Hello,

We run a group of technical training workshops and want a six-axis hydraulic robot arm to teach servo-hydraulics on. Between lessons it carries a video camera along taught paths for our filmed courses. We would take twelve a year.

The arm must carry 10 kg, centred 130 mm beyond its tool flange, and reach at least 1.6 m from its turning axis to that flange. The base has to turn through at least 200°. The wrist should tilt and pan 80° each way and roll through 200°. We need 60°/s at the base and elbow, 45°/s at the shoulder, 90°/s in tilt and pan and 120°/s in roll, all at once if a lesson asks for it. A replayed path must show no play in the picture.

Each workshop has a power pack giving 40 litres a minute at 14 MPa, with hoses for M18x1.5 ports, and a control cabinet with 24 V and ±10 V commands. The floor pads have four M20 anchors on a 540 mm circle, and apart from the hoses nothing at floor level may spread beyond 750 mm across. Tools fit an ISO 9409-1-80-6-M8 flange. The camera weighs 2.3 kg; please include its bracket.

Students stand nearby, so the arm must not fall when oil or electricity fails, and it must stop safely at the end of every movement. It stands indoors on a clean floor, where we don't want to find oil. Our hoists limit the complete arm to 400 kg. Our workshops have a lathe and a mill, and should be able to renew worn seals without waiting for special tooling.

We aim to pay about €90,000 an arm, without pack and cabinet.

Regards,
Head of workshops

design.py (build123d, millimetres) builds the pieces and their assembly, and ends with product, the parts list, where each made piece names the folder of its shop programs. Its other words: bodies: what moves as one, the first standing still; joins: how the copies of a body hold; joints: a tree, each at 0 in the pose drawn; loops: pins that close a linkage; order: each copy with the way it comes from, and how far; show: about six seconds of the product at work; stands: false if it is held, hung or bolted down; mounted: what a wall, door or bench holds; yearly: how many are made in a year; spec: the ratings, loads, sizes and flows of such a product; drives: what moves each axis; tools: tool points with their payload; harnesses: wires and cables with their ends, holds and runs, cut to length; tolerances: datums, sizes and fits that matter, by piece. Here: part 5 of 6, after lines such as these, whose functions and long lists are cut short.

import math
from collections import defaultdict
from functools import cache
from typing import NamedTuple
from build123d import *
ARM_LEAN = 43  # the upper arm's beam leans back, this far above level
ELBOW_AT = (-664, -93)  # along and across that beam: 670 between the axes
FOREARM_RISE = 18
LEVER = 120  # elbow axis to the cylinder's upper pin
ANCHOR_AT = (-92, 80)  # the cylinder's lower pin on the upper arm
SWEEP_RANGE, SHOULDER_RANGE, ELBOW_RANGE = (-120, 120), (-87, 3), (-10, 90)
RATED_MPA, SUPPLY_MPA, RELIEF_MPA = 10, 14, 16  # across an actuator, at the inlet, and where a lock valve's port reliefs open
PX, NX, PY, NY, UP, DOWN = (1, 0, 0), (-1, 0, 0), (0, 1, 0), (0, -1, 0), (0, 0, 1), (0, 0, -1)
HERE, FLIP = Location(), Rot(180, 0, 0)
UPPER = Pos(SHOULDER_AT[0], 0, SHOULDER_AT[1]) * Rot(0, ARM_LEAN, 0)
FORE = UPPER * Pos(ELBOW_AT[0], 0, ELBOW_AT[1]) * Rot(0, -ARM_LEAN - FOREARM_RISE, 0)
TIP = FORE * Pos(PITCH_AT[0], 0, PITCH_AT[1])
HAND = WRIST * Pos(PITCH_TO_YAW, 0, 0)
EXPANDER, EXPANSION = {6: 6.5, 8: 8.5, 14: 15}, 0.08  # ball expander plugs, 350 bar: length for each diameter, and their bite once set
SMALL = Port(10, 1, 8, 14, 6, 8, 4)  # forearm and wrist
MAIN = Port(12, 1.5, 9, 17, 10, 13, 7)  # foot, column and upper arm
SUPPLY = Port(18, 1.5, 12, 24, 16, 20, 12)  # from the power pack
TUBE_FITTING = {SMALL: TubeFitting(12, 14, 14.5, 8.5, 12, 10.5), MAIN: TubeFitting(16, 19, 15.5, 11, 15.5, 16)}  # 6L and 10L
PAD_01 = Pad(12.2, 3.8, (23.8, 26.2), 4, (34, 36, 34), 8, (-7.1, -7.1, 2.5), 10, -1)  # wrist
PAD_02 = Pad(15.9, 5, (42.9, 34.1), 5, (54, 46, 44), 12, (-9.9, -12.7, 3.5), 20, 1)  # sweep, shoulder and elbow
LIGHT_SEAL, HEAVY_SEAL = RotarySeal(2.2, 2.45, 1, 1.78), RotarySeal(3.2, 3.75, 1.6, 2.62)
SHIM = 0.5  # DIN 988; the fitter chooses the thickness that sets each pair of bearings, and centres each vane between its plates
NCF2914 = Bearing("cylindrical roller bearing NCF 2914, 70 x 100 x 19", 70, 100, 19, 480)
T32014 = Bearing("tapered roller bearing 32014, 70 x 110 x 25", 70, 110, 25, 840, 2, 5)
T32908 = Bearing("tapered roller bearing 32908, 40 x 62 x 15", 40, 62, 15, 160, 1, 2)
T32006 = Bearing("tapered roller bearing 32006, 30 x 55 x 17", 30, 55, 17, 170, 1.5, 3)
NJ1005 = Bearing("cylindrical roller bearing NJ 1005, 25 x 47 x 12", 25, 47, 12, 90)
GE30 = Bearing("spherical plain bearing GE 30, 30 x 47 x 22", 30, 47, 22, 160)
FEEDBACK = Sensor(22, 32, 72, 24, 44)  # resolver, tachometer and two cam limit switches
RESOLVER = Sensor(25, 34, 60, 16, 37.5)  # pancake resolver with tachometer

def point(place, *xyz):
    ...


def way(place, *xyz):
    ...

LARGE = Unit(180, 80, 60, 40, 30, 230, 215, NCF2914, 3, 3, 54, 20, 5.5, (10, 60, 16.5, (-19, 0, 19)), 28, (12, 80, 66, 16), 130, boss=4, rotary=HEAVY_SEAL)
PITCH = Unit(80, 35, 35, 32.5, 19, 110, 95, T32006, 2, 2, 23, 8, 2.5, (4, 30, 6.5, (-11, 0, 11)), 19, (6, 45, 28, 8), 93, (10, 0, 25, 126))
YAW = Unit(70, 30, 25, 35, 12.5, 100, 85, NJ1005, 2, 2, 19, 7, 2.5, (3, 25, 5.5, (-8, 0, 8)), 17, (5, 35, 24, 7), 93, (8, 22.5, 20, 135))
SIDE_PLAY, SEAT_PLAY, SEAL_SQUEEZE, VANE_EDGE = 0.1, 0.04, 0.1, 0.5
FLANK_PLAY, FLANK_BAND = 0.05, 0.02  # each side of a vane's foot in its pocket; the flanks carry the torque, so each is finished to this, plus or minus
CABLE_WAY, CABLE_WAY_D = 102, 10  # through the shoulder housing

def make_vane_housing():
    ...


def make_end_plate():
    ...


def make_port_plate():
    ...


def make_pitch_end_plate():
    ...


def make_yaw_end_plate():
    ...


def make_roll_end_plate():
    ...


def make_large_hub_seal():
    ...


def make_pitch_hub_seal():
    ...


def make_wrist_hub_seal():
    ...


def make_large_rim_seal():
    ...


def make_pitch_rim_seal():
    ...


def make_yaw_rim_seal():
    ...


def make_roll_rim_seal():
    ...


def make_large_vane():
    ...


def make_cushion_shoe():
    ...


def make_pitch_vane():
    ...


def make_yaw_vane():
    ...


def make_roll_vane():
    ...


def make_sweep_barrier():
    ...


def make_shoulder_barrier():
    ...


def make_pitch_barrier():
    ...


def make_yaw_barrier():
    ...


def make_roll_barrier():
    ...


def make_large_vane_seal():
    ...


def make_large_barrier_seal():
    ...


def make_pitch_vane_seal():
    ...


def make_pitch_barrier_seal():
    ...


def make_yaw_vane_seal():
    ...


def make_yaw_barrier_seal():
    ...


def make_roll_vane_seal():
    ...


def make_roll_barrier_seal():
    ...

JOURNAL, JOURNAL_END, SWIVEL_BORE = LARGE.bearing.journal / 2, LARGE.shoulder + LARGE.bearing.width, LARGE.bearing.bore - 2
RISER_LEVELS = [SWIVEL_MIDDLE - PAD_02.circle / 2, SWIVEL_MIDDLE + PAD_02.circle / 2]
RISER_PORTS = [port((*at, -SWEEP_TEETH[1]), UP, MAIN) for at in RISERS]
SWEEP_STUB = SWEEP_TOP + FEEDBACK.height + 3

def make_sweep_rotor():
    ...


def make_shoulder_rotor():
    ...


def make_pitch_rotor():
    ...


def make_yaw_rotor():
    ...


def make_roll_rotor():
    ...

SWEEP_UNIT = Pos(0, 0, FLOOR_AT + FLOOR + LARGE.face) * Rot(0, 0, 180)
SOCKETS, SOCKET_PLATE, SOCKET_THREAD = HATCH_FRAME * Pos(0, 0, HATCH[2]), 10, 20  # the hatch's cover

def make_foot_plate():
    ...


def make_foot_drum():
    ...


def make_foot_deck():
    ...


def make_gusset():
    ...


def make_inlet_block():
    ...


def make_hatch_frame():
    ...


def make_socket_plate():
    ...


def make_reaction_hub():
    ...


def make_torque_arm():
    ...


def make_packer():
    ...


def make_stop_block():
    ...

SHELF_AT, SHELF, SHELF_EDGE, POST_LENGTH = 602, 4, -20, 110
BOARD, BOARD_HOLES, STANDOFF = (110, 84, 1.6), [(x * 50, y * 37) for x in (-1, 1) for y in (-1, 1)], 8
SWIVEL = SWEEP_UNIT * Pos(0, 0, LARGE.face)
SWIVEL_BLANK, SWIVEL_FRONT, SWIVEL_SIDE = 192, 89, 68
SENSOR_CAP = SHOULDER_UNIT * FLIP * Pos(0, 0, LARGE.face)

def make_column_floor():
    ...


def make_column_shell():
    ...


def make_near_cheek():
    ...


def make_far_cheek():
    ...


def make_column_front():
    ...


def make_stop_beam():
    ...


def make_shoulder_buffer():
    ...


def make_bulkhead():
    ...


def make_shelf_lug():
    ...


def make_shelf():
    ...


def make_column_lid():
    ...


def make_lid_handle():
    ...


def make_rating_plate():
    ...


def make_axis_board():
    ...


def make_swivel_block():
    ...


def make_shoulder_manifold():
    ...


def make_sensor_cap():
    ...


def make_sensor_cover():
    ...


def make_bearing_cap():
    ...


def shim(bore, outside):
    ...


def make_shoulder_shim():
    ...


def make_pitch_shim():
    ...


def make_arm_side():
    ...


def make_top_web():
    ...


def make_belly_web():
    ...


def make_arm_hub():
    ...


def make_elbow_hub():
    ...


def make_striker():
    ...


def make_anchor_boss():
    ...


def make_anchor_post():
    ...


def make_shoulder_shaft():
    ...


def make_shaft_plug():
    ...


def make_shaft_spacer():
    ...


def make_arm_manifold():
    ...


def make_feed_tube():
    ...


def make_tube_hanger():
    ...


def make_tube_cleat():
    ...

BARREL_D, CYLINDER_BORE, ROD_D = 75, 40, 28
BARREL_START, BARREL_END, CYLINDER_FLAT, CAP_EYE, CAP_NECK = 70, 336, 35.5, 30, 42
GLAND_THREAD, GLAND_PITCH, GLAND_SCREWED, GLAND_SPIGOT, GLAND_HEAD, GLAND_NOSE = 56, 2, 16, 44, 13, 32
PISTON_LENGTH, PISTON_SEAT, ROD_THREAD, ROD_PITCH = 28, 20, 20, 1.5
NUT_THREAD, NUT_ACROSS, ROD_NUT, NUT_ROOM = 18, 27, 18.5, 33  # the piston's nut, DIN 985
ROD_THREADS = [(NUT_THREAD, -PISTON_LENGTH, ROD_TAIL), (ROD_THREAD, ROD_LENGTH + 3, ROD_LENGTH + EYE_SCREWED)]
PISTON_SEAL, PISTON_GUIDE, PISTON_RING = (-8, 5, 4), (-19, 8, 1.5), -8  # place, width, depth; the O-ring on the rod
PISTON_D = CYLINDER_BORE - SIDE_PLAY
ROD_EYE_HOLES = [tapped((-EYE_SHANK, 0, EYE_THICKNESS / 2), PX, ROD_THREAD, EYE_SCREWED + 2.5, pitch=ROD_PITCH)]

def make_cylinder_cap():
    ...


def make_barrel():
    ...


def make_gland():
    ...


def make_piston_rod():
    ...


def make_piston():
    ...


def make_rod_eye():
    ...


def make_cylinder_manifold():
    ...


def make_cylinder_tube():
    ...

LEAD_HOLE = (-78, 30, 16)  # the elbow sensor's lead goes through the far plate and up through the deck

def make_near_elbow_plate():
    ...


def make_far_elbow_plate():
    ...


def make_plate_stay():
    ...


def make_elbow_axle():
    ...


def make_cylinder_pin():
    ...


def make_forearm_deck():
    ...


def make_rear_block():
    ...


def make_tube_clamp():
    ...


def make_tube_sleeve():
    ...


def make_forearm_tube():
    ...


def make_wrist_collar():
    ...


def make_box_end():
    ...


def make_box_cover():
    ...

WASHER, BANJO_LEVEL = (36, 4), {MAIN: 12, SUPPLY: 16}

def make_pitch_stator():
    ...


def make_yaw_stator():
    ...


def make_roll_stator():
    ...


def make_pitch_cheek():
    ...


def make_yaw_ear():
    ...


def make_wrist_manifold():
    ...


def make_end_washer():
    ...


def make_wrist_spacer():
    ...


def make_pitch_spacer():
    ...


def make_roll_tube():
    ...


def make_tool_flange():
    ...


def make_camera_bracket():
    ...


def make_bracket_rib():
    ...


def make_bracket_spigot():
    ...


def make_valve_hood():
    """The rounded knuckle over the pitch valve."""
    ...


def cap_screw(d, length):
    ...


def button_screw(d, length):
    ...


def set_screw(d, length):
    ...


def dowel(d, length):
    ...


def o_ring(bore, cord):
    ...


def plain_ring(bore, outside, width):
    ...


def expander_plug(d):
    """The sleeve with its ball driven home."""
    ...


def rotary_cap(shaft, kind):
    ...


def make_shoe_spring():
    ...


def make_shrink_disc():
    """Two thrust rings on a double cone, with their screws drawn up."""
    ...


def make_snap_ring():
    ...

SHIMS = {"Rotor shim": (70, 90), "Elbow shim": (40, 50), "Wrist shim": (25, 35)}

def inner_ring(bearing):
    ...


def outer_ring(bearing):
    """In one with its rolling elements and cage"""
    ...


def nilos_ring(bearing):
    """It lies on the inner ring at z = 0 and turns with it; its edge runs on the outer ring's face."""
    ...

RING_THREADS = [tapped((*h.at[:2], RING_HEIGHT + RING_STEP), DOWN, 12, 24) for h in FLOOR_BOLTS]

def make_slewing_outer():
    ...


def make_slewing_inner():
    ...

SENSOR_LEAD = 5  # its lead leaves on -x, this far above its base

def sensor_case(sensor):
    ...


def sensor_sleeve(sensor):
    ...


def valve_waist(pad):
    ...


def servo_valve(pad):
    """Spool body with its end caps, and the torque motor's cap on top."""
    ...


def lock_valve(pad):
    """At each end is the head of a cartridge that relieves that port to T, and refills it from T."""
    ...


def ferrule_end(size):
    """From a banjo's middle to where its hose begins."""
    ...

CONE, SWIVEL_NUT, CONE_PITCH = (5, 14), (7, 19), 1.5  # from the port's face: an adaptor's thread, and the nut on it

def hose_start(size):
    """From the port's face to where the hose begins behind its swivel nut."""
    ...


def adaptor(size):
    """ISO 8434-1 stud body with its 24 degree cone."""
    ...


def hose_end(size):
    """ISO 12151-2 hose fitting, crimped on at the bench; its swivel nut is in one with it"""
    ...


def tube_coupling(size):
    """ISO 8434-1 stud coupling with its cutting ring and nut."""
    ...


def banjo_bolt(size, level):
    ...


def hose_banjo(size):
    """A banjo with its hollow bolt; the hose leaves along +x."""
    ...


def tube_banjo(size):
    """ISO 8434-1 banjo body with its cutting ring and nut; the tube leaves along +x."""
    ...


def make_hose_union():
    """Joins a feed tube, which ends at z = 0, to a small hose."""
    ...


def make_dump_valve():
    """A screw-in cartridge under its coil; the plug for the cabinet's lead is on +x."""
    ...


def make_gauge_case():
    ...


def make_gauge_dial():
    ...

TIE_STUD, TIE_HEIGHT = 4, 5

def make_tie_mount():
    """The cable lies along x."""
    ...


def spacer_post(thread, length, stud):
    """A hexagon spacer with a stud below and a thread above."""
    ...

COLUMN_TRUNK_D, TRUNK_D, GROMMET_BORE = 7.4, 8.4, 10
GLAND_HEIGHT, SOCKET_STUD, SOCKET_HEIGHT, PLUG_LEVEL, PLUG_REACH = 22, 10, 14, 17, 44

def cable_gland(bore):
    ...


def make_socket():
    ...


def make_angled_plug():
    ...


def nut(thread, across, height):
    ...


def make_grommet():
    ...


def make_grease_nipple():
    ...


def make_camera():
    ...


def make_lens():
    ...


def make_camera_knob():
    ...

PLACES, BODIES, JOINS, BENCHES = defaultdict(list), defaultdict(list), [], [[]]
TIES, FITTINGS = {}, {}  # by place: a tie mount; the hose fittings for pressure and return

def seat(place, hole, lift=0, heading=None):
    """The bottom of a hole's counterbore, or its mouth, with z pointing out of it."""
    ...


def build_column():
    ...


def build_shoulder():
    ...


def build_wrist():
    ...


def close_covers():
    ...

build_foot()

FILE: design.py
build_column()
build_shoulder()
build_wrist()
close_covers()


# ---------------------------------------------------------------- hoses and wiring
# Oil: 14 MPa, 40 L/min from a separate power pack with relief valve, cooler and 3 micron filter, to the inlet block, up the sweep rotor and on from manifold to manifold.
# Hoses: DN8 compact wire-braid, SAE 100R17, 210 bar, least radius 55, to the cylinder; DN4 thermoplastic, 300 bar, least radius 25, beyond it. Each has a swivel nut or a banjo at both ends.
# Supply: 24 V, 0.3 A for each axis board, from the control cabinet through the two sockets in the foot; fused 0.5 A on the board.
# Resolver excitation: 7 V, 5 kHz, 0.1 A from the cabinet, which also holds the converters and closes the position loops.
# Each sensor has a cable of its own, in which excitation, sine, cosine and tachometer are twisted pairs, each in its foil; none touches the supply's ground.
# The drain wires meet on the boards' SCREEN net, which goes down the trunks on pin 6 and is earthed in the cabinet alone. The trunks' braids end on their sockets' shells.
# Column trunk, column board: sweep valve and feedback unit on J2, the shoulder's on J3, the elbow's valve on J4; J5 is spare.
# Forearm trunk, box board: valve and resolver of pitch on J2, yaw on J3, roll on J4; the elbow's feedback unit on J5.
# Commands are -10 to 10 V against CMD_LO and give -8 to 8 mA in the valve's coil; 0 V or a broken core centres the spool.
# The limit switches are normally closed and in series: 24 V returns on LIMIT, in the column trunk through those of sweep and shoulder, in the forearm trunk through the elbow's.
# The dump valve's coil, 24 V, has a plug and a lead of its own from the cabinet's stop circuit.
# An open chain, a lost resolver signal or a stop button makes the cabinet zero the commands and cut the dump valve's current: all drives lose their power
# and the lock valves close. The camera runs on its own battery.
SIGNALS = [net + leg for net in ("SIN{}", "COS{}", "TACH{}") for leg in ("", "_LO")]
TRUNK_PINS = ["+24V", "GND", "EXC", "EXC_LO", "LIMIT", "SCREEN", "CMD1", "CMD_LO", "CMD2", "CMD3", *[net.format(axis) for axis in (1, 2, 3, 4) for net in SIGNALS]]
LIMIT_CHAIN = {1: ("VCC", "LIMIT_1"), 2: ("LIMIT_1", "LIMIT"), 3: (None, None), 4: ("VCC", "LIMIT")}
AXIS_COLOURS = "red-white black-white red black yellow blue violet green clear grey brown orange white".split()
SENSOR_CABLE_D, VALVE_CABLE_D, COIL_PIN = {4: 3.8, 5: 4.2}, 2.4, 12
BOARD_SOCKETS = [(-12, 31), (-40, -26), (-11, -26), (18, -26), (28, 16)]  # pin 1 of J1 to J5
DIN_47100 = "white brown green yellow grey pink blue red black violet grey-pink red-blue".split()
DIN_47100 += [f"{first}-{second}" for second in ("green", "yellow", "grey", "pink", "blue", "red", "black") for first in ("white", "brown")]
DIN_47100 += "grey-green yellow-grey pink-green yellow-pink green-blue yellow-blue green-red yellow-red".split()
COLUMN_CORES, FOREARM_CORES = len(TRUNK_PINS) - 2 * len(SIGNALS), len(TRUNK_PINS)


def axis_nets(axis):
    return ["EXC", "EXC_LO", *[net.format(axis) for net in SIGNALS], "SCREEN", *LIMIT_CHAIN[axis], f"COIL{axis}", f"SHUNT{axis}"]


def place_of(copy):
    piece, number = copy.rsplit("-", 1)
    return PLACES[piece][int(number) - 1]


def end_on(copy, by, at, out, **more):
    return {"on": copy, "by": by, "at": point(place_of(copy), *at), "out": way(place_of(copy), *out), **more}


def route(place, *points):
    return [point(place, *at) for at in points]


def hose(name, size, start, length, points, end, **more):
    """start, end: a pair of fittings or a single one; or, for end, the place from which the hose goes on to the power pack, and the direction back along the hose."""

    def fitting(key):
        copy = FITTINGS[key][name.endswith("return")] if key in FITTINGS else key
        if "banjo" in copy:
            return end_on(copy, "fitting", (ferrule_end(size), 0, BANJO_LEVEL[size]), PX)
        return end_on(copy, "fitting", (0, 0, hose_start(size)), UP)

    ends = {"a": fitting(start), "b": fitting(end) if isinstance(end, str) else {"by": "open", "at": end[0], "out": end[1]}}
    return {"name": name, "ends": ends, "runs": [["a", length, *points, "b"]], "cables": [{"kind": "black hydraulic hose", "d": size.hose, "from": "a", "to": "b"}], **more}


def tie(name, bundle, beside=0):
    copy = TIES[name]
    return {"tie": copy, "at": point(place_of(copy), 0, beside, TIE_HEIGHT + bundle / 2), "along": way(place_of(copy), *PX)}


def breakout(place, at, along):
    return {"at": point(place, *at), "along": way(place, *along)}


def plug(board_number, ref):
    return {"board": f"Axis board-{board_number}", "ref": ref, "fitted_in_place": True, "keyed": "numbered sleeves"}


def sensor_lead(copy, kind):
    return end_on(copy, "lead" if kind is RESOLVER else "solder", (-kind.outside / 2, 0, SENSOR_LEAD), NX, pitch=0.8)


def valve_lead(copy, pad):
    return end_on(copy, "lead", (0, pad.lead * (valve_waist(pad) - 1) / 2, 0.72 * pad.body[2]), (0, pad.lead, 0))


def covered(cover, *via):
    return {"via": list(via), "cover": cover}


def axis_cores(axis, first, count):
    pins = list(enumerate(zip(axis_nets(axis), AXIS_COLOURS), 1))[first - 1:][:count]
    return [[net, str(pin), str(pin - first + 1), colour, 0.03] for pin, (net, colour) in pins]


def sensor_cable(socket, axis, end, pairs):
    """Four pairs for a resolver with its tachometer, a fifth for limit switches, and the drain wire."""
    kind = f"{2 * pairs + 1}xAWG30 screened robot cable, {pairs} twisted pairs in foil and a drain wire"
    return {"kind": kind, "d": SENSOR_CABLE_D[pairs], "from": socket, "to": end, "cores": axis_cores(axis, 1, 2 * pairs + 1)}


def valve_cable(socket, axis, end):
    return {"kind": "2xAWG28 robot cable, twisted pair", "d": VALVE_CABLE_D, "from": socket, "to": end, "cores": axis_cores(axis, COIL_PIN, 2)}


def trunk_cores(count):
    return [[net, str(pin), str(pin), colour, 0.3 if pin < 3 else 0.1 if pin < 5 else 0.03] for pin, (net, colour) in enumerate(zip(TRUNK_PINS[:count], DIN_47100), 1)]


def trunk(start, end, count, d):
    return [{"kind": f"{count}xAWG28 screened robot cable, twisted pairs", "d": d, "from": start, "to": end, "cores": trunk_cores(count)}]


def trunk_wires(start, end, count):
    return [[net, f"{start}.{pin}", f"{end}.{pin}", f"AWG28 {colour}", amps] for net, pin, _, colour, amps in trunk_cores(count)]


def socket_lead(copy):
    return end_on(copy, "lead", (0, 0, -SOCKET_STUD), DOWN)


HOSES = [
    hose("Supply pressure", SUPPLY, "Supply banjo-1", 1250, [(-365, 20, 100), (-235, 290, 125), (0, 470, 115)], ((330, 600, 100), (-1, -0.3, 0))),
    hose("Supply return", SUPPLY, "Supply banjo-2", 1195, [(-355, 15, 73), (-220, 275, 100), (11, 448, 100)], ((337, 577, 90), (-1, -0.3, 0))),
    hose("Foot pressure", MAIN, "inlet", 116, [], "risers", after="Main hose banjo-6"),
    hose("Foot return", MAIN, "inlet", 142, [], "risers", after="Main hose banjo-6"),
    hose("Shoulder pressure", MAIN, "swivel near", 180, [], "shoulder", after="@shoulder valves"),
    hose("Shoulder return", MAIN, "swivel near", 155, [], "shoulder", after="@shoulder valves"),
    hose("Column pressure", MAIN, "swivel far", 137, [], "bulkhead in", after="@shoulder valves"),
    hose("Column return", MAIN, "swivel far", 170, [], "bulkhead in", after="@shoulder valves"),
    hose("Arm pressure", MAIN, "bulkhead out", 1090, [(-480, 60, 445), (-578, 70, 560), (-400, 84, 655)], "arm in"),
    hose("Arm return", MAIN, "bulkhead out", 1150, [(-490, 36, 425), (-605, 70, 560), (-400, 112, 655)], "arm in"),
    hose("Cylinder pressure", MAIN, "arm out", 522, route(UPPER, (-335, 98, 8), (-266, 48, 72), (-312, -58, 78)), "cylinder"),
    hose("Cylinder return", MAIN, "arm out", 588, route(UPPER, (-330, 125, 15), (-250, 60, 95), (-300, -58, 106)), "cylinder"),
    hose("Elbow pressure", SMALL, "Hose union-1", 555, [(-550, 92, 920), (-580, 92, 1080), (-490, 92, 1230)], "block in"),
    hose("Elbow return", SMALL, "Hose union-2", 555, [(-550, 120, 920), (-580, 120, 1080), (-480, 120, 1235)], "block in"),
    hose("Forearm pressure", SMALL, "block out", 935, route(FORE, (-94, 30, 134), (-20, 5, 154), (600, 5, 157)), "pitch in", after="@pitch unit"),
    hose("Forearm return", SMALL, "block out", 930, route(FORE, (-90, 8, 140), (-20, -14, 166), (600, -7, 180)), "pitch in", after="@pitch unit"),
    hose("Wrist pressure", SMALL, "pitch out", 440, [(320, -14, 1303), (245, -55, 1330), (245, -80, 1420), (320, -90, 1458)], "dome"),
    hose("Wrist return", SMALL, "pitch out", 510, [(320, -34, 1288), (230, -55, 1320), (230, -72, 1428), (320, -84, 1478)], "dome"),
]
BORE_TOP = point(SWEEP_UNIT, 0, 0, SWEEP_STUB)[2]
HARNESSES = HOSES + [
    {
        "name": "Column trunk", "after": "Axis board-1",
        "ends": {"foot": socket_lead("Socket-2"), "strip": {"by": "strip", "body": "column", **breakout(place_of(TIES["far shelf"]), (-20, 0, TIE_HEIGHT + COLUMN_TRUNK_D / 2), NX)}, "board": plug(1, "J1")},
        "holds": {"shelf": tie("far shelf", COLUMN_TRUNK_D)},
        "runs": [["foot", 845, (50, 60, 48), (4, 2, 98), (4, 2, BORE_TOP - 100), (4, 2, BORE_TOP - 10), (7, 6, BORE_TOP + 25), (28, 50, 560), "shelf", 20, "strip"], covered("twisted", "strip", 150, (-100, 35, 660), "board")],
        "cables": trunk("foot", "strip", COLUMN_CORES, COLUMN_TRUNK_D), "wires": trunk_wires("strip", "board", COLUMN_CORES),
    },
    {
        "name": "Forearm trunk",
        "ends": {"foot": socket_lead("Socket-1"), "box": {**end_on("Angled plug-1", "M23 37", (PLUG_REACH, 0, PLUG_LEVEL), PX, fitted_in_place=True), "on": "Box socket-1", "drawn": "Angled plug-1"}},
        "holds": {
            "gland": {"by": "Cable gland-1", **breakout(place_of("Cable gland-1"), (0, 0, GLAND_HEIGHT / 2), UP)},
            **{name: tie(name, TRUNK_D) for name in ("manifold", "block", "block top", "box end")},
        },
        "runs": [[
            "foot", 880, (55, 38, 34), (-4, -2, 98), (-4, -2, BORE_TOP - 100), (-4, -2, BORE_TOP + 10), (-70, -20, 500), "gland", 1040, (-450, -20, 400), (-520, 60, 520), (-330, 140, 650), "manifold",
            465, *route(FORE, (75, 145, -170), (10, 145, 0)), "block", 265, *route(FORE, (-4, 137, 195), (32, 108, 238), (48, 68, 240), (28, 36, 233)), "block top",
            370, *route(FORE, (-120, 48, 232), (-215, 66, 232), (-258, 70, 195), (-245, 42, 155)), "box end", 280, *route(FORE, (-250, -70, 185), (-250, -35, 238)), "box",
        ]],
        "cables": trunk("foot", "box", FOREARM_CORES, TRUNK_D),
    },
    {
        "name": "Box pigtail", "after": "Axis board-2", "ends": {"socket": socket_lead("Box socket-1"), "board": plug(2, "J1")},
        "runs": [covered("twisted", "socket", 170, *route(FORE, (-165, -15, 165)), "board")], "wires": trunk_wires("socket", "board", FOREARM_CORES),
    },
    {
        "name": "Sweep leads", "after": "Axis board-1",
        "ends": {"board": plug(1, "J2"), "sensor": sensor_lead("Feedback unit case-1", FEEDBACK), "valve": valve_lead("Servo valve-1", PAD_02)},
        "holds": {"shelf": tie("near shelf", 5.8, 3), "fork": breakout(HERE, (10, -55, 550), DOWN)},
        "runs": [["board", 160, (-70, -55, 655), "shelf", 90, "fork"], ["fork", 190, (75, -25, 470), "sensor"], ["fork", 230, (-90, -55, 456), "valve"]],
        "cables": [sensor_cable("board", 1, "sensor", 5), valve_cable("board", 1, "valve")],
    },
    {
        "name": "Shoulder leads", "after": "Feedback unit case-3",
        "ends": {"board": plug(1, "J3"), "sensor": sensor_lead("Feedback unit case-3", FEEDBACK), "valve": valve_lead("Servo valve-2", PAD_02)},
        "holds": {"shelf": tie("near shelf", 5.8, -3), "fork": breakout(HERE, (0, -73, 614), PX), "beam": tie("beam", SENSOR_CABLE_D[5])},
        "runs": [
            ["board", 160, (-75, -50, 665), "shelf", 32, "fork"], ["fork", 75, (18, -80, 635), "valve"],
            ["fork", 170, "beam", 355, (175, -112, 520), *route(SENSOR_CAP, (0, CABLE_WAY, -170), (0, CABLE_WAY, -4), (0, 80, 18)), "sensor"],
        ],
        "cables": [sensor_cable("board", 2, "sensor", 5), valve_cable("board", 2, "valve")],
    },
    {
        "name": "Elbow valve lead", "after": "Feedback unit case-3", "ends": {"board": plug(1, "J4"), "valve": valve_lead("Servo valve-3", PAD_02)},
        "holds": {"shelf": tie("far shelf", VALVE_CABLE_D, 5), "arm": tie("arm", VALVE_CABLE_D)},
        "runs": [["board", 95, (-62, 55, 645), "shelf", 415, (40, 110, 600), (90, 120, 690), "arm", 580, *route(UPPER, (-380, 62, 10), (-440, 40, 110), (-470, -35, 145)), "valve"]],
        "cables": [valve_cable("board", 3, "valve")],
    },
    {
        "name": "Elbow feedback lead", "after": "Axis board-2", "ends": {"board": plug(2, "J5"), "sensor": sensor_lead("Feedback unit case-2", FEEDBACK)},
        "holds": {"deck": tie("deck", SENSOR_CABLE_D[5])},
        "runs": [["board", 160, *route(FORE, (-100, -45, 140)), "deck", 190, *route(FORE, (LEAD_HOLE[0], 10, 84), (LEAD_HOLE[0], 45, LEAD_HOLE[1]), (LEAD_HOLE[0], 66, LEAD_HOLE[1])), "sensor"]],
        "cables": [sensor_cable("board", 4, "sensor", 5)],
    },
    {
        "name": "Wrist", "after": "Tool flange-1",
        "ends": {
            **{f"j{axis}": plug(2, f"J{axis + 1}") for axis in (1, 2, 3)},
            **{f"resolver{axis}": sensor_lead(f"Resolver case-{axis}", RESOLVER) for axis in (1, 2, 3)},
            **{f"valve{axis}": valve_lead(f"Wrist valve-{axis}", PAD_01) for axis in (1, 2, 3)},
        },
        "holds": {
            "box": breakout(FORE, (-95, -15, 180), PX), "grommet": {"by": "Grommet-1", **breakout(place_of("Grommet-1"), (0, 0, -2), UP)},
            "pitch fork": breakout(TIP, (-130, 68, 22), PX), "pitch": tie("pitch", 8), "yaw": tie("yaw", 8), "yaw fork": breakout(HAND, (-52.5, 43, -47), (1, -0.2, -0.5)),
            "ear": tie("ear", 6), "roll fork": breakout(place_of(TIES["ear"]), (24, 0, TIE_HEIGHT + 3), PX),
        },
        "runs": [
            *[[f"j{axis}", length, "box"] for axis, length in ((1, 135), (2, 105), (3, 90))],
            covered("sleeve", "box", 810, *route(FORE, (0, 14, 182), (300, 22, 168), (600, 6, 172)), "grommet", 59, "pitch fork"),
            ["pitch fork", 170, *route(TIP, (-60, 60, 55), (-15, 56, 62)), "resolver1"], ["pitch fork", 172, *route(TIP, (-75, 50, 60), (-24, 44, 74), (-12, 24, 75)), "valve1"],
            covered("sleeve", "pitch fork", 95, "pitch", 350, *route(TIP, (-90, 40, -100), (-30, 38, -150), (0, 40, -90)), "yaw", 18, "yaw fork"),
            ["yaw fork", 155, *route(HAND, (-46, 30, -66), (-62, 12, -68)), "resolver2"], ["yaw fork", 110, *route(HAND, (-62, 15, -66)), "valve2"],
            covered("sleeve", "yaw fork", 220, *route(HAND, (-40, 15, -120), (0, -25, -115)), "ear", 24, "roll fork"),
            ["roll fork", 145, *route(HAND, (135, -55, -45)), "resolver3"], ["roll fork", 190, *route(HAND, (130, 20, -74), (139, 62, -35)), "valve3"],
        ],
        "cables": [cable for axis in (1, 2, 3) for cable in (sensor_cable(f"j{axis}", axis, f"resolver{axis}", 4), valve_cable(f"j{axis}", axis, f"valve{axis}"))],
    },
]

if __name__ == "__main__":

    def copies(name, piece):
        return [place * piece for place in PLACES[name]]

    assembly = Compound(children=[
        *copies("Foot plate", make_foot_plate()),  # Foot plate
        *copies("Foot drum", make_foot_drum()),  # Foot drum
        *copies("Foot deck", make_foot_deck()),  # Foot deck
        *copies("Gusset", make_gusset()),  # Gusset
        *copies("Inlet block", make_inlet_block()),  # Inlet block
        *copies("Hatch frame", make_hatch_frame()),  # Hatch frame
        *copies("Socket plate", make_socket_plate()),  # Socket plate
        *copies("Reaction hub", make_reaction_hub()),  # Reaction hub
        *copies("Torque arm", make_torque_arm()),  # Torque arm
        *copies("Packer", make_packer()),  # Packer
        *copies("Stop block", make_stop_block()),  # Stop block
        *copies("Column floor", make_column_floor()),  # Column floor
        *copies("Column shell", make_column_shell()),  # Column shell
        *copies("Near cheek", make_near_cheek()),  # Near cheek
        *copies("Far cheek", make_far_cheek()),  # Far cheek
        *copies("Column front", make_column_front()),  # Column front
        *copies("Stop beam", make_stop_beam()),  # Stop beam
        *copies("Shoulder buffer", make_shoulder_buffer()),  # Shoulder buffer
        *copies("Bulkhead", make_bulkhead()),  # Bulkhead
        *copies("Shelf lug", make_shelf_lug()),  # Shelf lug
        *copies("Shelf", make_shelf()),  # Shelf
        *copies("Column lid", make_column_lid()),  # Column lid
        *copies("Lid handle", make_lid_handle()),  # Lid handle
        *copies("Rating plate", make_rating_plate()),  # Rating plate
        *copies("Axis board", make_axis_board()),  # Axis board
        *copies("Vane housing", make_vane_housing()),  # Vane housing
        *copies("End plate", make_end_plate()),  # End plate
        *copies("Port plate", make_port_plate()),  # Port plate
        *copies("Sweep rotor", make_sweep_rotor()),  # Sweep rotor
        *copies("Shoulder rotor", make_shoulder_rotor()),  # Shoulder rotor
        *copies("Large vane", make_large_vane()),  # Large vane
        *copies("Cushion shoe", make_cushion_shoe()),  # Cushion shoe
        *copies("Sweep barrier", make_sweep_barrier()),  # Sweep barrier
        *copies("Shoulder barrier", make_shoulder_barrier()),  # Shoulder barrier
        *copies("Large vane seal", make_large_vane_seal()),  # Large vane seal
        *copies("Large barrier seal", make_large_barrier_seal()),  # Large barrier seal
        *copies("Pitch vane", make_pitch_vane()),  # Pitch vane
        *copies("Pitch barrier", make_pitch_barrier()),  # Pitch barrier
        *copies("Pitch vane seal", make_pitch_vane_seal()),  # Pitch vane seal
        *copies("Pitch barrier seal", make_pitch_barrier_seal()),  # Pitch barrier seal
        *copies("Yaw vane", make_yaw_vane()),  # Yaw vane
        *copies("Yaw barrier", make_yaw_barrier()),  # Yaw barrier
        *copies("Yaw vane seal", make_yaw_vane_seal()),  # Yaw vane seal
        *copies("Yaw barrier seal", make_yaw_barrier_seal()),  # Yaw barrier seal
        *copies("Roll vane", make_roll_vane()),  # Roll vane
        *copies("Roll barrier", make_roll_barrier()),  # Roll barrier
        *copies("Roll vane seal", make_roll_vane_seal()),  # Roll vane seal
        *copies("Roll barrier seal", make_roll_barrier_seal()),  # Roll barrier seal
        *copies("Large hub seal", make_large_hub_seal()),  # Large hub seal
        *copies("Pitch hub seal", make_pitch_hub_seal()),  # Pitch hub seal
        *copies("Wrist hub seal", make_wrist_hub_seal()),  # Wrist hub seal
        *copies("Large rim seal", make_large_rim_seal()),  # Large rim seal
        *copies("Pitch rim seal", make_pitch_rim_seal()),  # Pitch rim seal
        *copies("Yaw rim seal", make_yaw_rim_seal()),  # Yaw rim seal
        *copies("Roll rim seal", make_roll_rim_seal()),  # Roll rim seal
        *copies("Swivel block", make_swivel_block()),  # Swivel block
        *copies("Shoulder manifold", make_shoulder_manifold()),  # Shoulder manifold
        *copies("Sensor cap", make_sensor_cap()),  # Sensor cap
        *copies("Sensor cover", make_sensor_cover()),  # Sensor cover
        *copies("Bearing cap", make_bearing_cap()),  # Bearing cap
        *copies("Shoulder shim", make_shoulder_shim()),  # Shoulder shim
        *copies("Shoulder shaft", make_shoulder_shaft()),  # Shoulder shaft
        *copies("Shaft plug", make_shaft_plug()),  # Shaft plug
        *copies("Shaft spacer", make_shaft_spacer()),  # Shaft spacer
        *copies("Arm side", make_arm_side()),  # Arm side
        *copies("Top web", make_top_web()),  # Top web
        *copies("Belly web", make_belly_web()),  # Belly web
        *copies("Arm hub", make_arm_hub()),  # Arm hub
        *copies("Elbow hub", make_elbow_hub()),  # Elbow hub
        *copies("Striker", make_striker()),  # Striker
        *copies("Anchor boss", make_anchor_boss()),  # Anchor boss
        *copies("Anchor post", make_anchor_post()),  # Anchor post
        *copies("Arm manifold", make_arm_manifold()),  # Arm manifold
        *copies("Feed tube", make_feed_tube()),  # Feed tube
        *copies("Tube hanger", make_tube_hanger()),  # Tube hanger
        *copies("Tube cleat", make_tube_cleat()),  # Tube cleat
        *copies("Elbow axle", make_elbow_axle()),  # Elbow axle
        *copies("Barrel", make_barrel()),  # Barrel
        *copies("Cylinder cap", make_cylinder_cap()),  # Cylinder cap
        *copies("Gland", make_gland()),  # Gland
        *copies("Piston rod", make_piston_rod()),  # Piston rod
        *copies("Piston", make_piston()),  # Piston
        *copies("Rod eye", make_rod_eye()),  # Rod eye
        *copies("Cylinder manifold", make_cylinder_manifold()),  # Cylinder manifold
        *copies("Cylinder tube", make_cylinder_tube()),  # Cylinder tube
        *copies("Cylinder pin", make_cylinder_pin()),  # Cylinder pin
        *copies("Near elbow plate", make_near_elbow_plate()),  # Near elbow plate
        *copies("Far elbow plate", make_far_elbow_plate()),  # Far elbow plate
        *copies("Plate stay", make_plate_stay()),  # Plate stay
        *copies("Forearm deck", make_forearm_deck()),  # Forearm deck
        *copies("Rear block", make_rear_block()),  # Rear block
        *copies("Tube clamp", make_tube_clamp()),  # Tube clamp
        *copies("Tube sleeve", make_tube_sleeve()),  # Tube sleeve
        *copies("Forearm tube", make_forearm_tube()),  # Forearm tube
        *copies("Wrist collar", make_wrist_collar()),  # Wrist collar
        *copies("Box end", make_box_end()),  # Box end
        *copies("Box cover", make_box_cover()),  # Box cover
        *copies("Pitch stator", make_pitch_stator()),  # Pitch stator
        *copies("Pitch end plate", make_pitch_end_plate()),  # Pitch end plate
        *copies("Pitch rotor", make_pitch_rotor()),  # Pitch rotor
        *copies("Pitch shim", make_pitch_shim()),  # Pitch shim
        *copies("Valve hood", make_valve_hood()),  # Valve hood
        *copies("Pitch cheek", make_pitch_cheek()),  # Pitch cheek
        *copies("Wrist manifold", make_wrist_manifold()),  # Wrist manifold
        *copies("Yaw stator", make_yaw_stator()),  # Yaw stator
        *copies("Yaw end plate", make_yaw_end_plate()),  # Yaw end plate
        *copies("Yaw rotor", make_yaw_rotor()),  # Yaw rotor
        *copies("Yaw ear", make_yaw_ear()),  # Yaw ear
        *copies("Roll stator", make_roll_stator()),  # Roll stator
        *copies("Roll end plate", make_roll_end_plate()),  # Roll end plate
        *copies("Roll rotor", make_roll_rotor()),  # Roll rotor
        *copies("Roll tube", make_roll_tube()),  # Roll tube
        *copies("Wrist spacer", make_wrist_spacer()),  # Wrist spacer
        *copies("Pitch spacer", make_pitch_spacer()),  # Pitch spacer
        *copies("End washer", make_end_washer()),  # End washer
        *copies("Tool flange", make_tool_flange()),  # Tool flange
        *copies("Camera bracket", make_camera_bracket()),  # Camera bracket
        *copies("Bracket rib", make_bracket_rib()),  # Bracket rib
        *copies("Bracket spigot", make_bracket_spigot()),  # Bracket spigot
        *copies("Slewing ring outer", make_slewing_outer()),  # Slewing ring outer
        *copies("Slewing ring inner", make_slewing_inner()),  # Slewing ring inner
        *copies("Rotor bearing inner", inner_ring(NCF2914)),  # Rotor bearing inner
        *copies("Rotor bearing outer", outer_ring(NCF2914)),  # Rotor bearing outer
        *copies("Shoulder bearing inner", inner_ring(T32014)),  # Shoulder bearing inner
        *copies("Shoulder bearing outer", outer_ring(T32014)),  # Shoulder bearing outer
        *copies("Elbow bearing inner", inner_ring(T32908)),  # Elbow bearing inner
        *copies("Elbow bearing outer", outer_ring(T32908)),  # Elbow bearing outer
        *copies("Pitch bearing inner", inner_ring(T32006)),  # Pitch bearing inner
        *copies("Pitch bearing outer", outer_ring(T32006)),  # Pitch bearing outer
        *copies("Wrist bearing inner", inner_ring(NJ1005)),  # Wrist bearing inner
        *copies("Wrist bearing outer", outer_ring(NJ1005)),  # Wrist bearing outer
        *copies("Spherical bearing inner", inner_ring(GE30)),  # Spherical bearing inner
        *copies("Spherical bearing outer", outer_ring(GE30)),  # Spherical bearing outer
        *copies("Feedback unit case", sensor_case(FEEDBACK)),  # Feedback unit case
        *copies("Feedback unit rotor", sensor_sleeve(FEEDBACK)),  # Feedback unit rotor
        *copies("Resolver case", sensor_case(RESOLVER)),  # Resolver case
        *copies("Resolver rotor", sensor_sleeve(RESOLVER)),  # Resolver rotor
        *copies("Servo valve", servo_valve(PAD_02)),  # Servo valve
        *copies("Wrist valve", servo_valve(PAD_01)),  # Wrist valve
        *copies("Lock valve", lock_valve(PAD_02)),  # Lock valve

        *copies("Wrist lock valve", lock_valve(PAD_01)),  # Wrist lock valve
        *copies("Dump valve", make_dump_valve()),  # Dump valve
        *copies("Main adaptor", adaptor(MAIN)),  # Main adaptor
        *copies("Small adaptor", adaptor(SMALL)),  # Small adaptor
        *copies("Main hose end", hose_end(MAIN)),  # Main hose end
        *copies("Small hose end", hose_end(SMALL)),  # Small hose end
        *copies("Main hose banjo", hose_banjo(MAIN)),  # Main hose banjo
        *copies("Supply banjo", hose_banjo(SUPPLY)),  # Supply banjo
        *copies("Main coupling", tube_coupling(MAIN)),  # Main coupling
        *copies("Small coupling", tube_coupling(SMALL)),  # Small coupling
        *copies("Main tube banjo", tube_banjo(MAIN)),  # Main tube banjo
        *copies("Small tube banjo", tube_banjo(SMALL)),  # Small tube banjo
        *copies("Main banjo bolt", banjo_bolt(MAIN, TUBE_FITTING[MAIN].level)),  # Main banjo bolt
        *copies("Small banjo bolt", banjo_bolt(SMALL, TUBE_FITTING[SMALL].level)),  # Small banjo bolt
        *copies("Hose union", make_hose_union()),  # Hose union
        *copies("Gauge case", make_gauge_case()),  # Gauge case
        *copies("Gauge dial", make_gauge_dial()),  # Gauge dial
        *copies("Rotor shim", shim(*SHIMS["Rotor shim"])),  # Rotor shim
        *copies("Elbow shim", shim(*SHIMS["Elbow shim"])),  # Elbow shim
        *copies("Wrist shim", shim(*SHIMS["Wrist shim"])),  # Wrist shim
        *copies("Rod seal", plain_ring(ROD_D - 0.6, ROD_D + 6.5, 5)),  # Rod seal
        *copies("Wiper", plain_ring(ROD_D - 0.4, ROD_D + 6.4, 3.5)),  # Wiper
        *copies("Piston seal", plain_ring(PISTON_D - 8.5, CYLINDER_BORE + 0.5, 4)),  # Piston seal
        *copies("Guide ring", plain_ring(PISTON_D - 2 * PISTON_GUIDE[2], CYLINDER_BORE - SEAT_PLAY, 7.8)),  # Guide ring
        *copies("Piston nut", nut(NUT_THREAD, NUT_ACROSS, ROD_NUT)),  # Piston nut
        *copies("Shrink disc", make_shrink_disc()),  # Shrink disc
        *copies("Snap ring", make_snap_ring()),  # Snap ring
        *copies("Shoe spring", make_shoe_spring()),  # Shoe spring
        *copies("Shoulder Nilos ring", nilos_ring(T32014)),  # Shoulder Nilos ring
        *copies("Elbow Nilos ring", nilos_ring(T32908)),  # Elbow Nilos ring
        *copies("Pitch Nilos ring", nilos_ring(T32006)),  # Pitch Nilos ring
        *copies("Wrist Nilos ring", nilos_ring(NJ1005)),  # Wrist Nilos ring
        *copies("Rotary seal 30", rotary_cap(YAW.hub, LIGHT_SEAL)),  # Rotary seal 30
        *copies("Rotary seal 35", rotary_cap(PITCH.hub, LIGHT_SEAL)),  # Rotary seal 35
        *copies("Rotary seal 68", rotary_cap(SWIVEL_BORE, HEAVY_SEAL)),  # Rotary seal 68
        *copies("Rotary seal 80", rotary_cap(LARGE.hub, HEAVY_SEAL)),  # Rotary seal 80
        *copies("Expander plug 6", expander_plug(6)),  # Expander plug 6
        *copies("Expander plug 8", expander_plug(8)),  # Expander plug 8
        *copies("Expander plug 14", expander_plug(14)),  # Expander plug 14
        *copies("Grease nipple", make_grease_nipple()),  # Grease nipple
        *copies("Tie mount", make_tie_mount()),  # Tie mount
        *copies("Grommet", make_grommet()),  # Grommet
        *copies("Cable gland", cable_gland(TRUNK_D)),  # Cable gland
        *copies("Board spacer", spacer_post(3, STANDOFF, 5)),  # Board spacer
        *copies("Lid post", spacer_post(6, POST_LENGTH, 11)),  # Lid post
        *copies("Socket", make_socket()),  # Socket
        *copies("Box socket", make_socket()),  # Box socket
        *copies("Socket nut", nut(SOCKET_THREAD, 24, 4)),  # Socket nut
        *copies("Angled plug", make_angled_plug()),  # Angled plug
        *copies("Camera", make_camera()),  # Camera
        *copies("Lens", make_lens()),  # Lens
        *copies("Camera knob", make_camera_knob()),  # Camera knob
        *copies("Screw M3x6", cap_screw(3, 6)),  # Screw M3x6
        *copies("Screw M3x20", cap_screw(3, 20)),  # Screw M3x20
        *copies("Screw M3x25", cap_screw(3, 25)),  # Screw M3x25
        *copies("Screw M4x8", cap_screw(4, 8)),  # Screw M4x8
        *copies("Screw M4x16", cap_screw(4, 16)),  # Screw M4x16
        *copies("Screw M4x25", cap_screw(4, 25)),  # Screw M4x25
        *copies("Screw M4x30", cap_screw(4, 30)),  # Screw M4x30
        *copies("Screw M5x10", cap_screw(5, 10)),  # Screw M5x10
        *copies("Screw M5x20", cap_screw(5, 20)),  # Screw M5x20
        *copies("Screw M5x40", cap_screw(5, 40)),  # Screw M5x40
        *copies("Screw M6x16", cap_screw(6, 16)),  # Screw M6x16
        *copies("Screw M6x20", cap_screw(6, 20)),  # Screw M6x20
        *copies("Screw M6x25", cap_screw(6, 25)),  # Screw M6x25
        *copies("Screw M6x30", cap_screw(6, 30)),  # Screw M6x30
        *copies("Screw M8x20", cap_screw(8, 20)),  # Screw M8x20
        *copies("Screw M8x25", cap_screw(8, 25)),  # Screw M8x25
        *copies("Screw M8x30", cap_screw(8, 30)),  # Screw M8x30
        *copies("Screw M8x50", cap_screw(8, 50)),  # Screw M8x50
        *copies("Screw M8x70", cap_screw(8, 70)),  # Screw M8x70
        *copies("Screw M8x75", cap_screw(8, 75)),  # Screw M8x75
        *copies("Screw M10x30", cap_screw(10, 30)),  # Screw M10x30
        *copies("Screw M10x60", cap_screw(10, 60)),  # Screw M10x60
        *copies("Screw M12x30", cap_screw(12, 30)),  # Screw M12x30
        *copies("Screw M12x40", cap_screw(12, 40)),  # Screw M12x40
        *copies("Screw M12x140", cap_screw(12, 140)),  # Screw M12x140
        *copies("Button screw M4x8", button_screw(4, 8)),  # Button screw M4x8
        *copies("Button screw M6x12", button_screw(6, 12)),  # Button screw M6x12
        *copies("Button screw M6x20", button_screw(6, 20)),  # Button screw M6x20
        *copies("Button screw M8x16", button_screw(8, 16)),  # Button screw M8x16
        *copies("Set screw M10x16", set_screw(10, 16)),  # Set screw M10x16
        *copies("Dowel 4x28", dowel(4, 28)),  # Dowel 4x28
        *copies("Dowel 5x35", dowel(5, 35)),  # Dowel 5x35
        *copies("Dowel 6x20", dowel(6, 20)),  # Dowel 6x20
        *copies("Dowel 6x45", dowel(6, 45)),  # Dowel 6x45
        *copies("Dowel 8x16", dowel(8, 16)),  # Dowel 8x16
        *copies("Dowel 12x30", dowel(12, 30)),  # Dowel 12x30
        *copies("Dowel 12x35", dowel(12, 35)),  # Dowel 12x35
        *copies("Dowel 12x80", dowel(12, 80)),  # Dowel 12x80
        *copies("O ring 5x1.5", o_ring(5, 1.5)),  # O ring 5x1.5
        *copies("O ring 10x1.5", o_ring(10, 1.5)),  # O ring 10x1.5
        *copies("O ring 12x2", o_ring(12, 2)),  # O ring 12x2
        *copies("O ring 20x2", o_ring(20, 2)),  # O ring 20x2
        *copies("O ring 31.7x1.78", o_ring(31.7, 1.78)),  # O ring 31.7x1.78
        *copies("O ring 36.7x1.78", o_ring(36.7, 1.78)),  # O ring 36.7x1.78
        *copies("O ring 35x3", o_ring(35, 3)),  # O ring 35x3
        *copies("O ring 57x2", o_ring(57, 2)),  # O ring 57x2
        *copies("O ring 67x2", o_ring(67, 2)),  # O ring 67x2
        *copies("O ring 70.7x2.62", o_ring(70.7, 2.62)),  # O ring 70.7x2.62
        *copies("O ring 77x2", o_ring(77, 2)),  # O ring 77x2
        *copies("O ring 82.7x2.62", o_ring(82.7, 2.62)),  # O ring 82.7x2.62
        *copies("O ring 175x3", o_ring(175, 3)),  # O ring 175x3
    ])


def made(name, material, finish, **more):
    return {name: {"folder": name.lower().replace(" ", "_"), "material": material, "finish": finish, **more}}


def sold(name, what, finish, grams, *threads, **more):
    return {name: {"bought": what, "finish": finish, "grams": grams, **({"threads": list(threads)} if threads else {}), **more}}


def sold_bearing(name, kind):
    return sold(name + " inner", kind.name, "steel", round(0.35 * kind.grams)) | sold(name + " outer", kind.name, "steel", round(0.65 * kind.grams))


def thread(male, d, pitch, start, end):
    return {"male": male, "d": d, "pitch": pitch, "from": [0, 0, start], "to": [0, 0, end]}


def stud(size):
    return thread(True, size.thread, size.pitch, 0, -size.stud)


def cone_thread(size, male):
    return thread(male, size.thread + 2, CONE_PITCH, CONE[0] if male else SWIVEL_NUT[0], CONE[1])


def female(holes):
    return [{"male": False, "d": h.thread, "pitch": h.pitch, "from": h.at, "to": tuple(Vector(h.at) + Vector(h.along) * h.thread_depth)} for h in holes if h.thread]


def flanks(unit, play=0):
    """The tolerances of a vane's foot or, with its play, of the rotor's pocket."""
    return {"general": "ISO 2768-mK", "features": [{"at": (unit.floor + 2, side * (unit.vane / 2 + play), 0), "place": FLANK_BAND} for side in (-1, 1)]}


def hinge(name, on, moves, place, axis, limits):
    return {"name": name, "type": "hinge", "on": on, "moves": moves, "at": point(place, 0, 0, 0), "axis": way(place, *axis), "range": limits}


def vane_drive(joint, stator_copy, rotor_copy, unit, speed, **more):
    return {"joint": joint, "by": [stator_copy, rotor_copy], "rated": unit.torque(RATED_MPA), "peak": unit.torque(SUPPLY_MPA), "speed": speed, **more}


def cylinder_at(elbow):
    """The cylinder's length between its pins, and its lever about the elbow axis."""
    span = math.dist(ELBOW_AT, ANCHOR_AT)
    angle = math.radians(ARM_LEAN + FOREARM_RISE + elbow) - math.atan2(ANCHOR_AT[1] - ELBOW_AT[1], ANCHOR_AT[0] - ELBOW_AT[0])
    length = math.sqrt(span**2 + LEVER**2 - 2 * span * LEVER * math.cos(angle))
    return length, span * LEVER * math.sin(angle) / length


def elbow_torque(mpa):
    """The least over the range, with the rod pulling."""
    return round(mpa * math.pi / 4 * (CYLINDER_BORE**2 - ROD_D**2) * min(cylinder_at(end)[1] for end in ELBOW_RANGE) / 1000, -1)


def riser_ends(line):
    """In the foot, and under the sweep valve."""
    return point(seat(place_of("Sweep rotor-1"), RISER_PORTS[line]), 0, 0, -20), point(SWIVEL, SWIVEL_FRONT - 3, 0, RISER_LEVELS[line])


def oil_flow(start, end, bore):
    return {"of": "hydraulic oil", "bar": 10 * SUPPLY_MPA, "in": start, "out": end, "bore": bore}


S235, S355, C45, CRMO, IRON = "mild steel S235", "structural steel S355", "steel C45", "alloy steel 42CrMo4", "ductile iron"  # 42CrMo4 comes quenched and tempered
AL6061, AL7075, AL5052, BRONZE, URETHANE = "aluminium 6061-T6", "aluminium 7075-T6", "aluminium 5052-H32", "phosphor bronze", "TPU"  # seal-grade polyurethane, 93 Shore A
BLACK, DARK, SLATE, GREY, PALE, WHITE = (f"{colour} paint" for colour in ("#1b1a1a", "#2e2c2b", "#484543", "#8a8680", "#b9b5af", "#d6d2cd"))
FEEDBACK_UNIT = "hollow-shaft feedback unit: resolver, tachometer and two cam limit switches, bore 22"
PANCAKE = "pancake resolver with tachometer, bore 25"
SLEWING = "four-point slewing bearing 250 x 390 x 42 with lip seals"
LOCKING = f"held open by supply pressure, with a {RELIEF_MPA} MPa relief to T and an anti-cavitation check on each of A and B"
NILOS_RINGS = {"Shoulder": "32014", "Elbow": "32908", "Pitch": "32006", "Wrist": "NJ 1005"}
GAUGE, CAMCORDER = "pressure gauge 63 mm, 250 bar, back entry", "video camera with zoom lens and its own battery"

product = {
    "name": "Six-axis hydraulic robot arm",
    "yearly": 12,
    "pieces": {
        **made("Foot plate", S235, BLACK),
        **made("Foot drum", S235, BLACK),
        **made("Foot deck", S235, DARK),
        **made("Gusset", S235, DARK),
        **made("Inlet block", S235, BLACK),
        **made("Hatch frame", S235, BLACK),
        **made("Socket plate", S235, BLACK),
        **made("Reaction hub", CRMO, "steel"),
        **made("Torque arm", S355, BLACK),
        **made("Packer", S235, "zinc steel"),
        **made("Stop block", C45, "blackened steel"),
        **made("Column floor", S235, DARK),
        **made("Column shell", S235, DARK),
        **made("Near cheek", S355, DARK),
        **made("Far cheek", S355, DARK),
        **made("Column front", S235, DARK),
        **made("Stop beam", S355, DARK),
        **made("Shoulder buffer", URETHANE, "black rubber"),
        **made("Bulkhead", S235, DARK),
        **made("Shelf lug", S235, DARK),
        **made("Shelf", S235, DARK),
        **made("Column lid", S235, DARK),
        **made("Lid handle", S235, "zinc steel"),
        **made("Rating plate", AL5052, BLACK),
        **made("Axis board", "FR4", "green plastic"),
        **made("Vane housing", IRON, DARK),
        **made("End plate", IRON, SLATE),
        **made("Port plate", IRON, DARK),
        **made("Sweep rotor", CRMO, "steel"),
        **made("Shoulder rotor", CRMO, "steel"),
        **made("Large vane", CRMO, "steel"),
        **made("Cushion shoe", BRONZE, "bronze"),
        **made("Sweep barrier", IRON, "cast iron"),
        **made("Shoulder barrier", IRON, "cast iron"),
        **made("Large vane seal", URETHANE, "black rubber"),
        **made("Large barrier seal", URETHANE, "black rubber"),
        **made("Pitch vane", CRMO, "steel"),
        **made("Pitch barrier", IRON, "cast iron"),
        **made("Pitch vane seal", URETHANE, "black rubber"),
        **made("Pitch barrier seal", URETHANE, "black rubber"),
        **made("Yaw vane", CRMO, "steel"),
        **made("Yaw barrier", IRON, "cast iron"),
        **made("Yaw vane seal", URETHANE, "black rubber"),
        **made("Yaw barrier seal", URETHANE, "black rubber"),
        **made("Roll vane", CRMO, "steel"),
        **made("Roll barrier", IRON, "cast iron"),
        **made("Roll vane seal", URETHANE, "black rubber"),
        **made("Roll barrier seal", URETHANE, "black rubber"),
        **made("Large hub seal", URETHANE, "black rubber"),
        **made("Pitch hub seal", URETHANE, "black rubber"),
        **made("Wrist hub seal", URETHANE, "black rubber"),
        **made("Large rim seal", URETHANE, "black rubber"),
        **made("Pitch rim seal", URETHANE, "black rubber"),
        **made("Yaw rim seal", URETHANE, "black rubber"),
        **made("Roll rim seal", URETHANE, "black rubber"),
        **made("Swivel block", AL7075, "aluminium"),
        **made("Shoulder manifold", AL7075, "aluminium"),
        **made("Sensor cap", AL6061, BLACK),
        **made("Sensor cover", AL6061, WHITE),
        **made("Bearing cap", C45, DARK),
        **made("Shoulder shim", "spring steel", "steel"),
        **made("Shoulder shaft", CRMO, "steel"),
        **made("Shaft plug", C45, "steel"),
        **made("Shaft spacer", C45, "blackened steel"),
        **made("Arm side", S355, SLATE),
        **made("Top web", S235, SLATE),
        **made("Belly web", S235, SLATE),
        **made("Arm hub", S355, SLATE),
        **made("Elbow hub", S355, SLATE),
        **made("Striker", S355, SLATE),
        **made("Anchor boss", S355, SLATE),
        **made("Anchor post", CRMO, "blackened steel"),
        **made("Arm manifold", AL7075, DARK),
        **made("Feed tube", "stainless steel 316", "stainless steel"),
        **made("Tube hanger", AL6061, DARK),
        **made("Tube cleat", AL6061, DARK),
        **made("Elbow axle", CRMO, "steel"),
        **made("Barrel", S355, PALE, threads=[thread(False, GLAND_THREAD, GLAND_PITCH, BARREL_END, BARREL_END - GLAND_SCREWED)]),
        **made("Cylinder cap", S355, PALE),
        **made("Gland", BRONZE, PALE, threads=[thread(True, GLAND_THREAD, GLAND_PITCH, BARREL_END - 4, BARREL_END - GLAND_SCREWED)]),
        **made("Piston rod", CRMO, "chrome", threads=[thread(True, d, ROD_PITCH, *ends) for d, *ends in ROD_THREADS]),
        **made("Piston", C45, "steel"),
        **made("Rod eye", C45, SLATE, threads=female(ROD_EYE_HOLES)),
        **made("Cylinder manifold", AL7075, SLATE),
        **made("Cylinder tube", "stainless steel 316", "stainless steel"),
        **made("Cylinder pin", CRMO, "zinc steel"),
        **made("Near elbow plate", AL7075, GREY),
        **made("Far elbow plate", AL7075, GREY),
        **made("Plate stay", AL7075, DARK),
        **made("Forearm deck", AL7075, GREY),
        **made("Rear block", AL7075, BLACK),
        **made("Tube clamp", AL6061, WHITE),
        **made("Tube sleeve", AL6061, PALE),
        **made("Forearm tube", S355, PALE),
        **made("Wrist collar", AL7075, PALE),
        **made("Box end", AL6061, BLACK),
        **made("Box cover", "steel DC01", BLACK),
        **made("Pitch stator", AL7075, SLATE),
        **made("Pitch end plate", AL7075, SLATE),
        **made("Pitch rotor", CRMO, "steel"),
        **made("Pitch shim", "spring steel", "steel"),
        **made("Valve hood", "PA12", PALE),
        **made("Pitch cheek", AL7075, GREY),
        **made("Wrist manifold", AL7075, PALE),
        **made("Yaw stator", AL7075, PALE),
        **made("Yaw end plate", AL7075, PALE),
        **made("Yaw rotor", CRMO, "steel"),
        **made("Yaw ear", AL7075, DARK),
        **made("Roll stator", AL7075, DARK),
        **made("Roll end plate", AL7075, DARK),
        **made("Roll rotor", CRMO, "steel"),
        **made("Roll tube", "stainless steel 316", "stainless steel"),
        **made("Wrist spacer", C45, "zinc steel"),
        **made("Pitch spacer", C45, "zinc steel"),
        **made("End washer", C45, "zinc steel"),
        **made("Tool flange", C45, "zinc steel"),
        **made("Camera bracket", AL5052, "aluminium"),
        **made("Bracket rib", AL5052, "aluminium"),
        **made("Bracket spigot", AL7075, "aluminium"),
        **{name: {"bought": f"{norm} {name.split()[-1]}"} for kind, norm in (("Screw", "ISO4762"), ("Button screw", "ISO7380"), ("Set screw", "ISO4026"), ("Dowel", "ISO2338"), ("O ring", "ORING")) for name in PLACES if name.startswith(kind)},
        **sold_bearing("Rotor bearing", NCF2914),
        **sold_bearing("Shoulder bearing", T32014),
        **sold_bearing("Elbow bearing", T32908),
        **sold_bearing("Pitch bearing", T32006),
        **sold_bearing("Wrist bearing", NJ1005),
        **sold_bearing("Spherical bearing", GE30),
        **sold("Slewing ring outer", SLEWING, "blackened steel", 9800),
        **sold("Slewing ring inner", SLEWING, "blackened steel", 8300, *female(RING_THREADS)),
        **sold("Feedback unit case", FEEDBACK_UNIT, "black paint", 260),
        **sold("Feedback unit rotor", FEEDBACK_UNIT, "steel", 70),
        **sold("Resolver case", PANCAKE, "black paint", 130),
        **sold("Resolver rotor", PANCAKE, "steel", 45),
        **sold("Servo valve", "two-stage servo valve ISO 10372-02, 20 L/min, coil 1000 ohm 8 mA, with its port seals", "black paint", 370),
        **sold("Wrist valve", "two-stage servo valve ISO 10372-01, 4 L/min, coil 1000 ohm 8 mA, with its port seals", "black paint", 130),
        **sold("Lock valve", "sandwich lock valve ISO 10372-02, " + LOCKING, "blackened steel", 360),
        **sold("Wrist lock valve", "sandwich lock valve ISO 10372-01, " + LOCKING, "blackened steel", 85),
        **sold("Dump valve", "screw-in two-way poppet valve M20x1.5, open without current, 50 L/min, 250 bar, 24 V coil with plug, with its seals", "black paint", 450, thread(True, 20, 1.5, 0, -14)),
        **sold("Main adaptor", "stud adaptor ISO 8434-1 8L, M12x1.5 ISO 9974", "zinc steel", 22, stud(MAIN), cone_thread(MAIN, True)),
        **sold("Small adaptor", "stud adaptor ISO 8434-1 6L, M10x1 ISO 9974", "zinc steel", 15, stud(SMALL), cone_thread(SMALL, True)),
        **sold("Main hose end", "hose fitting DN8 with swivel nut, ISO 12151-2 8L", "zinc steel", 32, cone_thread(MAIN, False)),
        **sold("Small hose end", "hose fitting DN4 with swivel nut, ISO 12151-2 6L", "zinc steel", 16, cone_thread(SMALL, False)),
        **sold("Main hose banjo", "banjo hose fitting DN8, M12x1.5", "zinc steel", 70, stud(MAIN)),
        **sold("Supply banjo", "banjo hose fitting DN12, M18x1.5", "zinc steel", 190, stud(SUPPLY)),
        **sold("Main coupling", "tube coupling ISO 8434-1 10L, M12x1.5", "zinc steel", 45, stud(MAIN)),
        **sold("Small coupling", "tube coupling ISO 8434-1 6L, M10x1", "zinc steel", 25, stud(SMALL)),
        **sold("Main tube banjo", "banjo body ISO 8434-1 10L", "zinc steel", 70),
        **sold("Small tube banjo", "banjo body ISO 8434-1 6L", "zinc steel", 30),
        **sold("Main banjo bolt", "high-pressure hollow bolt M12x1.5 with its sealing rings", "zinc steel", 36, stud(MAIN)),
        **sold("Small banjo bolt", "high-pressure hollow bolt M10x1 with its sealing rings", "zinc steel", 19, stud(SMALL)),
        **sold("Hose union", "union, ISO 8434-1 10L tube to DN4 hose", "zinc steel", 55),
        **sold("Gauge case", GAUGE, "black paint", 190, stud(MAIN)),
        **sold("Gauge dial", GAUGE, "white paint", 20),
        **{name: {"bought": f"shim ring DIN 988 {bore} x {outside} x {SHIM}", "finish": "steel", "material": C45} for name, (bore, outside) in SHIMS.items()},
        **sold("Rod seal", "polyurethane rod seal 28 x 34 x 5", "blue rubber", 2, material="TPU"),
        **sold("Wiper", "nitrile wiper 28 x 34 x 3.5", "black rubber", 1, material="rubber NBR"),
        **sold("Piston seal", "polyurethane piston seal 40 x 32 x 4", "blue rubber", 2, material="TPU"),
        **sold("Guide ring", "split guide ring, bronze-filled PTFE, 40 x 37 x 8", "brown plastic", 4, material="PTFE", flexible=True),
        **sold("Piston nut", "self-locking nut DIN 985 M18x1.5", "steel", 48, thread(False, NUT_THREAD, ROD_PITCH, 0, ROD_NUT)),
        **sold("Shrink disc", "shrink disc (clamp ring) 80 x 145 x 32, 4600 N m", "blackened steel", 2400),
        **sold("Snap ring", "snap ring (circlip) for bores SB 47", "blackened steel", 3, material="spring steel", flexible=True),
        **sold("Shoe spring", "curved spring washer DIN 137 A8, free height 1.7", "blackened steel", 0.5, material="spring steel", flexible=True),
        **{f"{name} Nilos ring": {"bought": f"Nilos sealing ring for {size}", "finish": "zinc steel", "material": "steel DC01"} for name, size in NILOS_RINGS.items()},
        **{name: {"bought": f"rotary seal ISO 7425-2, polyurethane 58 Shore D, 400 bar, shaft {name.split()[-1]}", "finish": "blue rubber", "material": URETHANE} for name in PLACES if name.startswith("Rotary seal")},
        **{f"Expander plug {d}": {"bought": f"ball expander plug {d} mm, 350 bar", "finish": "steel", "material": "stainless steel 303"} for d in EXPANDER},
        **sold("Grease nipple", "grease nipple DIN 71412 A M6", "zinc steel", 4, thread(True, 6, 1, 0, -4)),
        **sold("Tie mount", "screw-in cable tie mount M4", "black plastic", 1, thread(True, 4, 0.7, 0, -TIE_STUD)),
        **sold("Grommet", "rubber grommet, 16 mm hole, bore 10", "black rubber", 2, material="rubber NBR"),
        **sold("Cable gland", "cable gland M20x1.5", "black plastic", 14, thread(True, SOCKET_THREAD, 1.5, 0, -SOCKET_STUD)),
        **sold("Board spacer", "hexagon spacer M3 x 8, male and female", "brass", 2, thread(True, 3, 0.5, 0, -5), thread(False, 3, 0.5, STANDOFF, STANDOFF - 6)),
        **sold("Lid post", "hexagon spacer M6 x 110, male and female", "zinc steel", 75, thread(True, 6, 1, 0, -11), thread(False, 6, 1, POST_LENGTH, POST_LENGTH - 12)),
